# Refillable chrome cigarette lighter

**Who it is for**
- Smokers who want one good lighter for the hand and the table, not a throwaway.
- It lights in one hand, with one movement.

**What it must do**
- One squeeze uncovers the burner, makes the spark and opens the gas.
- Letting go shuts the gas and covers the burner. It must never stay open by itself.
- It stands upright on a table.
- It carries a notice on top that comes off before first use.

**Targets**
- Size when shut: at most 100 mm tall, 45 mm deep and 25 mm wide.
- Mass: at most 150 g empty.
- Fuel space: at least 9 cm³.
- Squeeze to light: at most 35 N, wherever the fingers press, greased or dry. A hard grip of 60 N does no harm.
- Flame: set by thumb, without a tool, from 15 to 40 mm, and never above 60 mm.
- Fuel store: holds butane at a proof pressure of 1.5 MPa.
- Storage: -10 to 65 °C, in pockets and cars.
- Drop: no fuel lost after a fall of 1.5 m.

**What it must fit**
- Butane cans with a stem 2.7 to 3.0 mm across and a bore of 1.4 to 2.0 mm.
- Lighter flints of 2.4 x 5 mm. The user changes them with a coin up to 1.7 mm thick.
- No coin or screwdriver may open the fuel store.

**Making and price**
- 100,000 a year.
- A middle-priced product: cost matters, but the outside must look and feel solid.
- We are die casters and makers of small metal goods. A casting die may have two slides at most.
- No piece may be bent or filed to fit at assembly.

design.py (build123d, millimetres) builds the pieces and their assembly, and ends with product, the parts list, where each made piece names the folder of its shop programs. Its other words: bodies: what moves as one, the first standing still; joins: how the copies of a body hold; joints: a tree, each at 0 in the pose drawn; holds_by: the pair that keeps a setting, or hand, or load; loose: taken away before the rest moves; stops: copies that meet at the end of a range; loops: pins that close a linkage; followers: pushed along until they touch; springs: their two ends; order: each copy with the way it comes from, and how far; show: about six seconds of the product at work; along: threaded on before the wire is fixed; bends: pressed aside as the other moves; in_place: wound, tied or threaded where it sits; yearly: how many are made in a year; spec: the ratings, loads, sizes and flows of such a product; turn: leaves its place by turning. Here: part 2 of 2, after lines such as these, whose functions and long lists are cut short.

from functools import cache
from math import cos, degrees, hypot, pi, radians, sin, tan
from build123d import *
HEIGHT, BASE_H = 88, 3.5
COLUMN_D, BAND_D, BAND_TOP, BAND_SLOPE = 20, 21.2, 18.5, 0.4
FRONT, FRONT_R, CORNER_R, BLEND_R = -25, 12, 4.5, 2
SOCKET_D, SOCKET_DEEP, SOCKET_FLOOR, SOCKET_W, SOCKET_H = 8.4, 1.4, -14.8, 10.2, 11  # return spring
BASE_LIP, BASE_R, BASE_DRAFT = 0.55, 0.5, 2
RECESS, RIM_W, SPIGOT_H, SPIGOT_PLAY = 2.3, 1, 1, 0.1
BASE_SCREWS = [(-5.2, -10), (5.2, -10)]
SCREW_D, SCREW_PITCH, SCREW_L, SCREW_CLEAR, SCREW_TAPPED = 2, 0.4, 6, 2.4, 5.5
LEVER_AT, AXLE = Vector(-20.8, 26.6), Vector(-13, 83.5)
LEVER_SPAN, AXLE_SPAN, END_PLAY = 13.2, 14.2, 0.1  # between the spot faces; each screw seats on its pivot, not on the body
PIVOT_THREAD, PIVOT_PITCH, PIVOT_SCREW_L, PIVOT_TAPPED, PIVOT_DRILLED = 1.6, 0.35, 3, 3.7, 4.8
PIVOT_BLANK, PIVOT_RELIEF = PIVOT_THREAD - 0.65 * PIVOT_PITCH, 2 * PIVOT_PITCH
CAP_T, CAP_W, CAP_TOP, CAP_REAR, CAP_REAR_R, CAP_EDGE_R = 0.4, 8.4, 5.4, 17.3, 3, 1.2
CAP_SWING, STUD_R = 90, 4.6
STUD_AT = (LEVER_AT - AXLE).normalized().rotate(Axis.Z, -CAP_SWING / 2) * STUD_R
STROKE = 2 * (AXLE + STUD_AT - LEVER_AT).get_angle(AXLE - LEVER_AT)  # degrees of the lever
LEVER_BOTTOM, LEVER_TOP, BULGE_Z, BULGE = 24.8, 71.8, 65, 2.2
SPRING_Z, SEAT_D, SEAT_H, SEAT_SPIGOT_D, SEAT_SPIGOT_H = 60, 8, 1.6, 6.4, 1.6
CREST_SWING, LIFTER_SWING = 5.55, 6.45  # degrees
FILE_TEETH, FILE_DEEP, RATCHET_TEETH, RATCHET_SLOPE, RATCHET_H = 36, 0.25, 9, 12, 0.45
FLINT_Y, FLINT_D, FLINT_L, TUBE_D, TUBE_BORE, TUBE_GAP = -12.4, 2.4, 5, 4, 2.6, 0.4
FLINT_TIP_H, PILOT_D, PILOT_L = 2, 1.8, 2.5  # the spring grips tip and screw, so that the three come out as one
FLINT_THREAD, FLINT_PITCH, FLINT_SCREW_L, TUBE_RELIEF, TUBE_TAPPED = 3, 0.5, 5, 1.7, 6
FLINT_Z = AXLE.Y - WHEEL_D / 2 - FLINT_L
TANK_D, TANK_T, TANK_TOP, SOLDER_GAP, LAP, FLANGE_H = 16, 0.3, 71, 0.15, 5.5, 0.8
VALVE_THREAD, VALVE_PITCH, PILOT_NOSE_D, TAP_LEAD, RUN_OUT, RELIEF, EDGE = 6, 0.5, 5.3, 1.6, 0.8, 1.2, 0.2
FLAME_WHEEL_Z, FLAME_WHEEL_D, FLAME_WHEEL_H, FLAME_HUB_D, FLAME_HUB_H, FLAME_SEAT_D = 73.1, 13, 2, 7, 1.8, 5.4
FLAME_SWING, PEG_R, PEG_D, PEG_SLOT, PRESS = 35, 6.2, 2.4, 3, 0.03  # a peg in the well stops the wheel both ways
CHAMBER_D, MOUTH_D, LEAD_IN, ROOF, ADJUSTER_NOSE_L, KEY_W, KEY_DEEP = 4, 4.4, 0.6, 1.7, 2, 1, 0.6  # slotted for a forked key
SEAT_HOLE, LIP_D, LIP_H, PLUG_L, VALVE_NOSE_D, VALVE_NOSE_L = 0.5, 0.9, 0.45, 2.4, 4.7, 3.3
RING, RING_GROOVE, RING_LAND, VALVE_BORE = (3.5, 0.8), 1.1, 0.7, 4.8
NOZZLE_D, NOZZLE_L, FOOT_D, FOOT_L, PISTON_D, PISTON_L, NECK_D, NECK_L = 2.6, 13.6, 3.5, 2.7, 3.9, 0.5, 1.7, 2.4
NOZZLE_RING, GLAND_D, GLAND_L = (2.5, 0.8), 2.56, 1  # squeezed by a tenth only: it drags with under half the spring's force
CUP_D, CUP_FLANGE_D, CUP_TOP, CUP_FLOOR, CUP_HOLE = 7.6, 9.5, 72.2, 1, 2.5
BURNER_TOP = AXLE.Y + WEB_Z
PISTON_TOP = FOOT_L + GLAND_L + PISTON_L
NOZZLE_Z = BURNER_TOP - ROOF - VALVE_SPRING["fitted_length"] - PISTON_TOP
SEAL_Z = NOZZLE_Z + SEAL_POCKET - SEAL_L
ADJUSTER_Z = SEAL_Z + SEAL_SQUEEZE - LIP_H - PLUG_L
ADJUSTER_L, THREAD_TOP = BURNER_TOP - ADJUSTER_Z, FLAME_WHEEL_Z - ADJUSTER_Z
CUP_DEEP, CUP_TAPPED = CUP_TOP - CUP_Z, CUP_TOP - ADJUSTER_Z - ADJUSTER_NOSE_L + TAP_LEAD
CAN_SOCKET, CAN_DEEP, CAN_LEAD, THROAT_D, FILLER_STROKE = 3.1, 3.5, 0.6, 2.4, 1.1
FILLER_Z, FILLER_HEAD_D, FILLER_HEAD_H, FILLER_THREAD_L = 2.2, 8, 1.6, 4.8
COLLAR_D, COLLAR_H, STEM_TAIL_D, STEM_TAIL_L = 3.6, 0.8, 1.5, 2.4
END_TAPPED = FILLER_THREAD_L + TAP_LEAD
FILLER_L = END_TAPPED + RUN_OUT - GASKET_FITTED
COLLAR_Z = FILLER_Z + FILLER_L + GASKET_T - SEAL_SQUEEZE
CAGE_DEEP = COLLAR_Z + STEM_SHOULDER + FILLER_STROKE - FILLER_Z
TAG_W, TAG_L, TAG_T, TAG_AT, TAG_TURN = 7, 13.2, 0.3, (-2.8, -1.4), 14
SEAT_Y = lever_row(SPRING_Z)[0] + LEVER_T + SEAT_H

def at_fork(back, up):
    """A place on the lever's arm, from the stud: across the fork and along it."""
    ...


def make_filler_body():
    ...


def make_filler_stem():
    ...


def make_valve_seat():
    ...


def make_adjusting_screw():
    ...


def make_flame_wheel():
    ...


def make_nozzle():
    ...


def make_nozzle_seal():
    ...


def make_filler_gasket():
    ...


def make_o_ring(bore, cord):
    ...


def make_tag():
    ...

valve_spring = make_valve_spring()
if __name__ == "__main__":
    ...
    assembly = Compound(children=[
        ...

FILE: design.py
        Pos(0, 0, ADJUSTER_Z) * make_valve_seat(),  # Valve seat
        Pos(0, 0, ADJUSTER_Z - VALVE_NOSE_L + RING_LAND + RING_GROOVE / 2) * make_o_ring(*RING),  # Valve O-ring
        Pos(0, 0, ADJUSTER_Z) * make_adjusting_screw(),  # Adjusting screw
        Pos(0, 0, FLAME_WHEEL_Z) * make_flame_wheel(),  # Flame wheel
        Pos(0, 0, NOZZLE_Z) * make_nozzle(),  # Nozzle

        Pos(0, 0, SEAL_Z) * make_nozzle_seal(),  # Nozzle seal
        Pos(0, 0, NOZZLE_Z + FOOT_L + GLAND_L / 2) * make_o_ring(*NOZZLE_RING),  # Nozzle O-ring
        Pos(0, 0, NOZZLE_Z + PISTON_TOP) * valve_spring,  # Valve spring-1
        Pos(0, 0, FILLER_Z) * make_filler_body(),  # Filler body
        Pos(0, 0, COLLAR_Z) * make_filler_stem(),  # Filler stem
        Pos(0, 0, FILLER_Z + FILLER_L) * make_filler_gasket(),  # Filler gasket
        Pos(0, 0, COLLAR_Z + COLLAR_H) * valve_spring,  # Valve spring-2
        Pos(*TAG_AT, AXLE.Y + CAP_TOP) * Rot(0, 0, TAG_TURN) * make_tag(),  # Tag
    ])


def made(name, material, finish, *threads, **more):
    """An entry of the parts list; a thread is (male, d, pitch, from, to)."""
    if threads:
        more["threads"] = [dict(zip(("male", "d", "pitch", "from", "to"), t)) for t in threads]
    return {name: {"folder": name.lower().replace(" ", "_"), "material": material, "finish": finish, **more}}


def along_z(male, d, pitch, z0, z1, x=0, y=0):
    return male, d, pitch, [x, y, z0], [x, y, z1]


def put(*copies, way=(0, 0, 1), travel=20, **more):
    return {"put": list(copies), "from": list(way), "travel": travel, **more}


def spot(place):
    return [0, place.X, place.Y]


BELOW, AHEAD, LEFT, RIGHT = (0, 0, -1), (0, -1, 0), (-1, 0, 0), (1, 0, 0)
NOZZLE_LIFT, WHEEL_STEP = 0.95, 2 * 360 / RATCHET_TEETH
product = {
    "name": "Automatic butane lighter with side lever",
    "yearly": 100000,
    "pieces": {
        **made("Body", "zinc", "chrome", *[along_z(False, SCREW_D, SCREW_PITCH, BASE_H, BASE_H + SCREW_TAPPED, x, y) for x, y in BASE_SCREWS]),
        **made("Base", "zinc", "chrome"),
        **made("Base screw", "cold-heading steel C10C", "nickel", along_z(True, SCREW_D, SCREW_PITCH, -SCREW_PITCH, -SCREW_L)),
        **made("Lever", "brass C260", "chrome"),
        **made("Spring seat", "brass C260", "chrome"),
        **made("Return spring", "spring steel", "steel"),
        **made("Lever pivot", "cold-heading steel C10C", "nickel", along_z(False, PIVOT_THREAD, PIVOT_PITCH, PIVOT_RELIEF - LEVER_SPAN - END_PLAY, PIVOT_TAPPED - LEVER_SPAN - END_PLAY)),
        **made("Axle", "cold-heading steel C10C", "nickel", along_z(False, PIVOT_THREAD, PIVOT_PITCH, PIVOT_RELIEF - AXLE_SPAN - END_PLAY, PIVOT_TAPPED - AXLE_SPAN - END_PLAY)),
        **made("Pivot screw", "cold-heading steel C10C", "nickel", along_z(True, PIVOT_THREAD, PIVOT_PITCH, -PIVOT_PITCH, -PIVOT_SCREW_L)),
        **made("Cap", "brass C260", "chrome"),
        **made("Cap stud", "cold-heading steel C10C", "chrome"),
        **made("Pawl", "stainless spring steel 301", "stainless steel", flexible=True),
        **made("Spark wheel", "case-hardening steel 16MnCr5", "blackened steel"),
        **made("Lifter", "steel DC01", "nickel"),
        **made("Flint tube", "brass C360", "brass", along_z(False, FLINT_THREAD, FLINT_PITCH, TUBE_RELIEF, TUBE_TAPPED)),
        **made("Flint tip", "brass C260", "brass"),
        **made("Flint spring", "spring steel", "steel"),
        **made("Flint screw", "brass C260", "brass", along_z(True, FLINT_THREAD, FLINT_PITCH, RELIEF, FLINT_SCREW_L)),
        **made("Tank", "brass C260", "brass"),
        **made("Tank dome", "brass C260", "brass"),
        **made("Tank lid", "brass C260", "brass"),
        **made("Tank end", "brass C360", "brass", along_z(False, VALVE_THREAD, VALVE_PITCH, 0, END_TAPPED)),
        **made("Tank washer", "felt", "grey felt"),
        **made("Valve cup", "brass C360", "brass", along_z(False, VALVE_THREAD, VALVE_PITCH, CUP_DEEP, CUP_DEEP - CUP_TAPPED)),
        **made("Wick holder", "brass C260", "brass"),
        **made("Throttle pad", "foam", "yellow foam"),
        **made("Valve seat", "brass C360", "brass"),
        **made("Adjusting screw", "brass C360", "brass", along_z(True, VALVE_THREAD, VALVE_PITCH, ADJUSTER_NOSE_L, THREAD_TOP)),
        **made("Flame wheel", "brass C360", "brass"),
        **made("Nozzle", "brass C360", "brass"),
        **made("Nozzle seal", "rubber NBR", "black rubber"),
        **made("Valve spring", "stainless steel 304", "stainless steel"),
        **made("Filler body", "brass C360", "brass", along_z(True, VALVE_THREAD, VALVE_PITCH, RELIEF, FILLER_THREAD_L)),
        **made("Filler stem", "brass C260", "brass"),
        **made("Filler gasket", "rubber NBR", "black rubber"),
        **made("Tag", "card", "#d23a4e card"),

        "Cap pin": {"bought": "ISO2338 1.2x10"},
        "Flint": {"bought": "lighter flint 2.4 x 5", "material": "ferrocerium", "finish": "dark grey", "grams": 0.15},
        "Wick": {"bought": "porous cotton wick 1.5 x 51, wire core", "material": "felt", "finish": "white felt", "grams": 0.04},
        "Valve O-ring": {"bought": "ORING 3.5x0.8", "material": "rubber NBR"},
        "Nozzle O-ring": {"bought": "ORING 2.5x0.8", "material": "rubber NBR"},
    },

    "bodies": {
        "frame": ["Body-1"],
        "lever": ["Lever-1", "Spring seat-1"],
        "cap": ["Cap-1", "Cap stud-1", "Cap stud-2", "Cap pin-1", "Pawl-1"],
        "wheel": ["Spark wheel-1"],
        "lifter": ["Lifter-1"],
        "adjuster": ["Adjusting screw-1", "Valve seat-1", "Flame wheel-1", "Valve O-ring-1"],
        "nozzle": ["Nozzle-1", "Nozzle seal-1", "Nozzle O-ring-1"],
        "filler": ["Filler stem-1"],
        "flint": ["Flint-1", "Flint tip-1", "Flint spring-1"],  # the flint only lies on its tip
        "tag": ["Tag-1"],
    },
    "joins": [  # pivot screws, base screws and the filler body also get a drop of thread lock, which is not listed
        ["Spring seat-1", "Lever-1", "solder"], ["Cap stud-1", "Cap-1", "solder"], ["Cap stud-2", "Cap-1", "solder"],
        ["Cap pin-1", "Cap-1", "press"], ["Flint tube-1", "Base-1", "press"], ["Flint tip-1", "Flint spring-1", "press"],
        ["Valve cup-1", "Tank dome-1", "solder"], ["Tank dome-1", "Tank-1", "solder"],
        ["Tank end-1", "Tank lid-1", "solder"], ["Tank lid-1", "Tank-1", "solder"], ["Wick-1", "Wick holder-1", "crimp"],
        ["Valve seat-1", "Adjusting screw-1", "press"], ["Flame wheel-1", "Adjusting screw-1", "press"], ["Nozzle seal-1", "Nozzle-1", "press"],
    ],
    "joints": [
        {"name": "squeeze", "type": "hinge", "on": "frame", "moves": "lever", "at": spot(LEVER_AT), "axis": LEFT, "range": [0, STROKE]},
        {"name": "open", "type": "hinge", "on": "frame", "moves": "cap", "at": spot(AXLE), "axis": RIGHT, "range": [0, CAP_SWING]},
        # the pawl lets the wheel turn one way only
        {"name": "ratchet", "type": "hinge", "on": "cap", "moves": "wheel", "at": spot(AXLE), "axis": RIGHT, "holds_by": ["Pawl-1", "Spark wheel-1"]},
        {"name": "rock", "type": "hinge", "on": "frame", "moves": "lifter", "at": spot(AXLE), "axis": RIGHT, "range": [0, LIFTER_SWING + 0.1]},
        {"name": "flame", "type": "screw", "on": "frame", "moves": "adjuster", "at": [0, 0, CUP_TOP], "axis": [0, 0, 1], "pitch": VALVE_PITCH,
         "range": [-FLAME_SWING, FLAME_SWING], "holds_by": ["Valve O-ring-1", "Valve cup-1"]},
        {"name": "gas", "type": "slide", "on": "adjuster", "moves": "nozzle", "at": [0, 0, NOZZLE_Z], "axis": [0, 0, 1], "range": [0, NOZZLE_LIFT]},
        {"name": "fill", "type": "slide", "on": "frame", "moves": "filler", "at": [0, 0, COLLAR_Z], "axis": [0, 0, 1], "range": [0, FILLER_STROKE]},
        # the flint rides on the teeth; as it wears away, its tip follows by 4 mm
        {"name": "feed", "type": "slide", "on": "frame", "moves": "flint", "at": [0, FLINT_Y, FLINT_Z], "axis": [0, 0, 1], "range": [-FILE_DEEP, FILE_DEEP]},
        {"name": "peel", "type": "slide", "on": "frame", "moves": "tag", "at": [*TAG_AT, AXLE.Y + CAP_TOP], "axis": [0, 0, 1], "range": [0, 30], "loose": True},
    ],
    "loops": [{"between": ["lever", "cap"], "type": "slot", "at": spot(AXLE + STUD_AT), "axis": RIGHT, "along": spot(at_fork(0, 1) - at_fork(0, 0))}],
    "followers": [{"joint": "rock", "between": ["Lifter-1", "Lever-1"], "toward": -1}, {"joint": "gas", "between": ["Nozzle-1", "Lifter-1"], "toward": -1},
                  {"joint": "feed", "between": ["Flint-1", "Spark wheel-1"], "toward": 1}],
    "stops": [
        {"joint": "squeeze", "at": STROKE, "between": ["Lever-1", "Body-1"]},
        {"joint": "squeeze", "at": 0, "between": ["Cap-1", "Body-1"]},
        {"joint": "flame", "at": FLAME_SWING, "between": ["Flame wheel-1", "Body-1"]},
        {"joint": "flame", "at": -FLAME_SWING, "between": ["Flame wheel-1", "Body-1"]},
        {"joint": "gas", "at": 0, "between": ["Nozzle seal-1", "Valve seat-1"]},
        {"joint": "rock", "at": 0, "between": ["Lifter-1", "Adjusting screw-1"]},
        {"joint": "fill", "at": 0, "between": ["Filler stem-1", "Filler gasket-1"]},
        {"joint": "fill", "at": FILLER_STROKE, "between": ["Filler stem-1", "Tank end-1"]},
    ],
    "bends": [["Pawl-1", "Spark wheel-1"]],
    "springs": [
        {"copy": "Return spring-1", "from": ["lever", [0, SEAT_Y, SPRING_Z]], "to": ["frame", [0, SOCKET_FLOOR, SPRING_Z]]},
        {"copy": "Flint spring-1", "from": ["frame", [0, FLINT_Y, RECESS + FLINT_SCREW_L]], "to": ["flint", [0, FLINT_Y, FLINT_Z - FLINT_TIP_H]]},
        {"copy": "Valve spring-1", "from": ["nozzle", [0, 0, NOZZLE_Z + PISTON_TOP]], "to": ["adjuster", [0, 0, BURNER_TOP - ROOF]]},
        {"copy": "Valve spring-2", "from": ["filler", [0, 0, COLLAR_Z + COLLAR_H]], "to": ["frame", [0, 0, FILLER_Z + CAGE_DEEP]]},
    ],
    "spec": {
        "size": [BAND_D + 2 * BASE_LIP, None, AXLE.Y + CAP_TOP], "grams": 129, "use": "held", "celsius": [-10, 65], "drop_mm": 1500,
        "work": [{"drive": "squeeze", "by": "hand", "out": "open", "travel": CAP_SWING, "newtons": 20}],
        "loads": [{"in": "Tank-1", "bar": 15}, {"joint": "squeeze", "newtons": 60}],
        "flows": [{"of": "butane", "bar": 2.5, "in": [0, 0, ADJUSTER_Z], "out": [0, 0, NOZZLE_Z + NOZZLE_L - 1],
                   "open": {"squeeze": STROKE}, "shut": {"squeeze": 0}, "bore": 0.2},
                  {"of": "butane", "bar": 2.5, "in": [0, 0, FILLER_Z + 2], "out": [0, -4, TANK_TOP / 2],
                   "open": {"fill": FILLER_STROKE}, "shut": {"fill": 0}, "bore": 0.25}],
    },
    "order": [
        put("Body-1"),
        {"group": "tank", "steps": [
            put("Tank-1"),
            {"group": "top", "steps": [put("Tank dome-1"), put("Valve cup-1", way=BELOW)]},
            put("@top"),
            {"group": "bottom", "steps": [put("Tank lid-1"), put("Tank end-1")]},
            put("@bottom", way=BELOW),  # all four seams are soldered in one heat, in a jig that holds the tank's length; then it is washed
            {"group": "stem", "steps": [put("Filler stem-1"), put("Filler gasket-1", way=BELOW), put("Valve spring-2")]},
            put("@stem", way=BELOW),
            put("Filler body-1", way=BELOW),
            {"group": "feeder", "steps": [put("Wick holder-1"), put("Wick-1", way=BELOW)]},
            {"put": ["@feeder"], "in_place": "threaded"},  # wick first through the cup's wide hole, once the solder is cold
            put("Throttle pad-1"),
            {"group": "burner", "steps": [  # both O-rings go in with silicone grease
                put("Adjusting screw-1"),
                put("Valve spring-1", way=BELOW),
                {"group": "jet", "steps": [put("Nozzle-1"), put("Nozzle seal-1", way=BELOW), put("Nozzle O-ring-1", way=BELOW)]},
                put("@jet", way=BELOW),
                put("Valve seat-1", way=BELOW),
                put("Valve O-ring-1", way=BELOW)]},
            put("@burner"),  # the tank is then charged and leak-tested, and the screw is keyed round to a live flame of 25 mm
            put("Flame wheel-1")]},  # goes on last, down to the thread's shoulder, with its gap in line with the tank end's flats
        put("@tank", way=BELOW, travel=85),
        {"group": "foot", "steps": [put("Base-1"), put("Flint tube-1"), put("Tank washer-1")]},
        put("@foot", way=BELOW, travel=85),
        put("Base screw-1", "Base screw-2", way=BELOW),
        {"put": ["Lifter-1"], "path": [[0, -3.5, 0], [0, 0, 20]]},  # its ramps are greased
        put("Return spring-1", way=AHEAD),  # a thin blade holds it short until the lever is hooked in
        {"group": "handle", "steps": [put("Lever-1"), put("Spring seat-1", way=(0, 1, 0))]},
        {"put": ["@handle"], "turn": {"at": [0, FRONT + 2, LEVER_TOP], "axis": LEFT, "angle": 13}, "path": [[0, -2.2, -8.6], [0, -25, 0]]},
        put("Lever pivot-1", way=LEFT),
        put("Pivot screw-1", way=RIGHT),
        {"group": "snuffer", "steps": [
            put("Cap-1"),
            {"put": ["Cap stud-1"], "path": [[-2, 0, 0], [0, 0, -10]]},
            {"put": ["Cap stud-2"], "path": [[2, 0, 0], [0, 0, -10]]},
            {"put": ["Pawl-1"], "path": [[-1, 0, 0], [0, 0, -12]]},
            put("Cap pin-1", way=LEFT),
            put("Spark wheel-1", way=BELOW)]},  # a short dummy pin holds it until the axle pushes that out
        {"put": ["@snuffer"], "path": [spot(at_fork(0, 1) - at_fork(0, 0)), [0, 0, 20]]},
        put("Axle-1", way=LEFT),
        put("Pivot screw-2", way=RIGHT),
        put("Flint-1", way=BELOW, travel=85),
        {"group": "pusher", "steps": [put("Flint screw-1"), put("Flint spring-1"), put("Flint tip-1")]},
        put("@pusher", way=BELOW, travel=85),
        put("Tag-1"),
    ],
    "show": [
        {"move": {"peel": 30}, "seconds": 1},
        {"move": {"squeeze": STROKE}, "seconds": 1},
        {"move": {"flame": FLAME_SWING}, "seconds": 0.8},
        {"move": {"flame": 0}, "seconds": 0.6},
        {"move": {"squeeze": 0, "ratchet": CAP_SWING}, "seconds": 0.8},
        {"move": {"squeeze": STROKE, "ratchet": WHEEL_STEP}, "seconds": 0.8},
        {"move": {"squeeze": 0, "ratchet": WHEEL_STEP + CAP_SWING}, "seconds": 0.8},
    ],
}
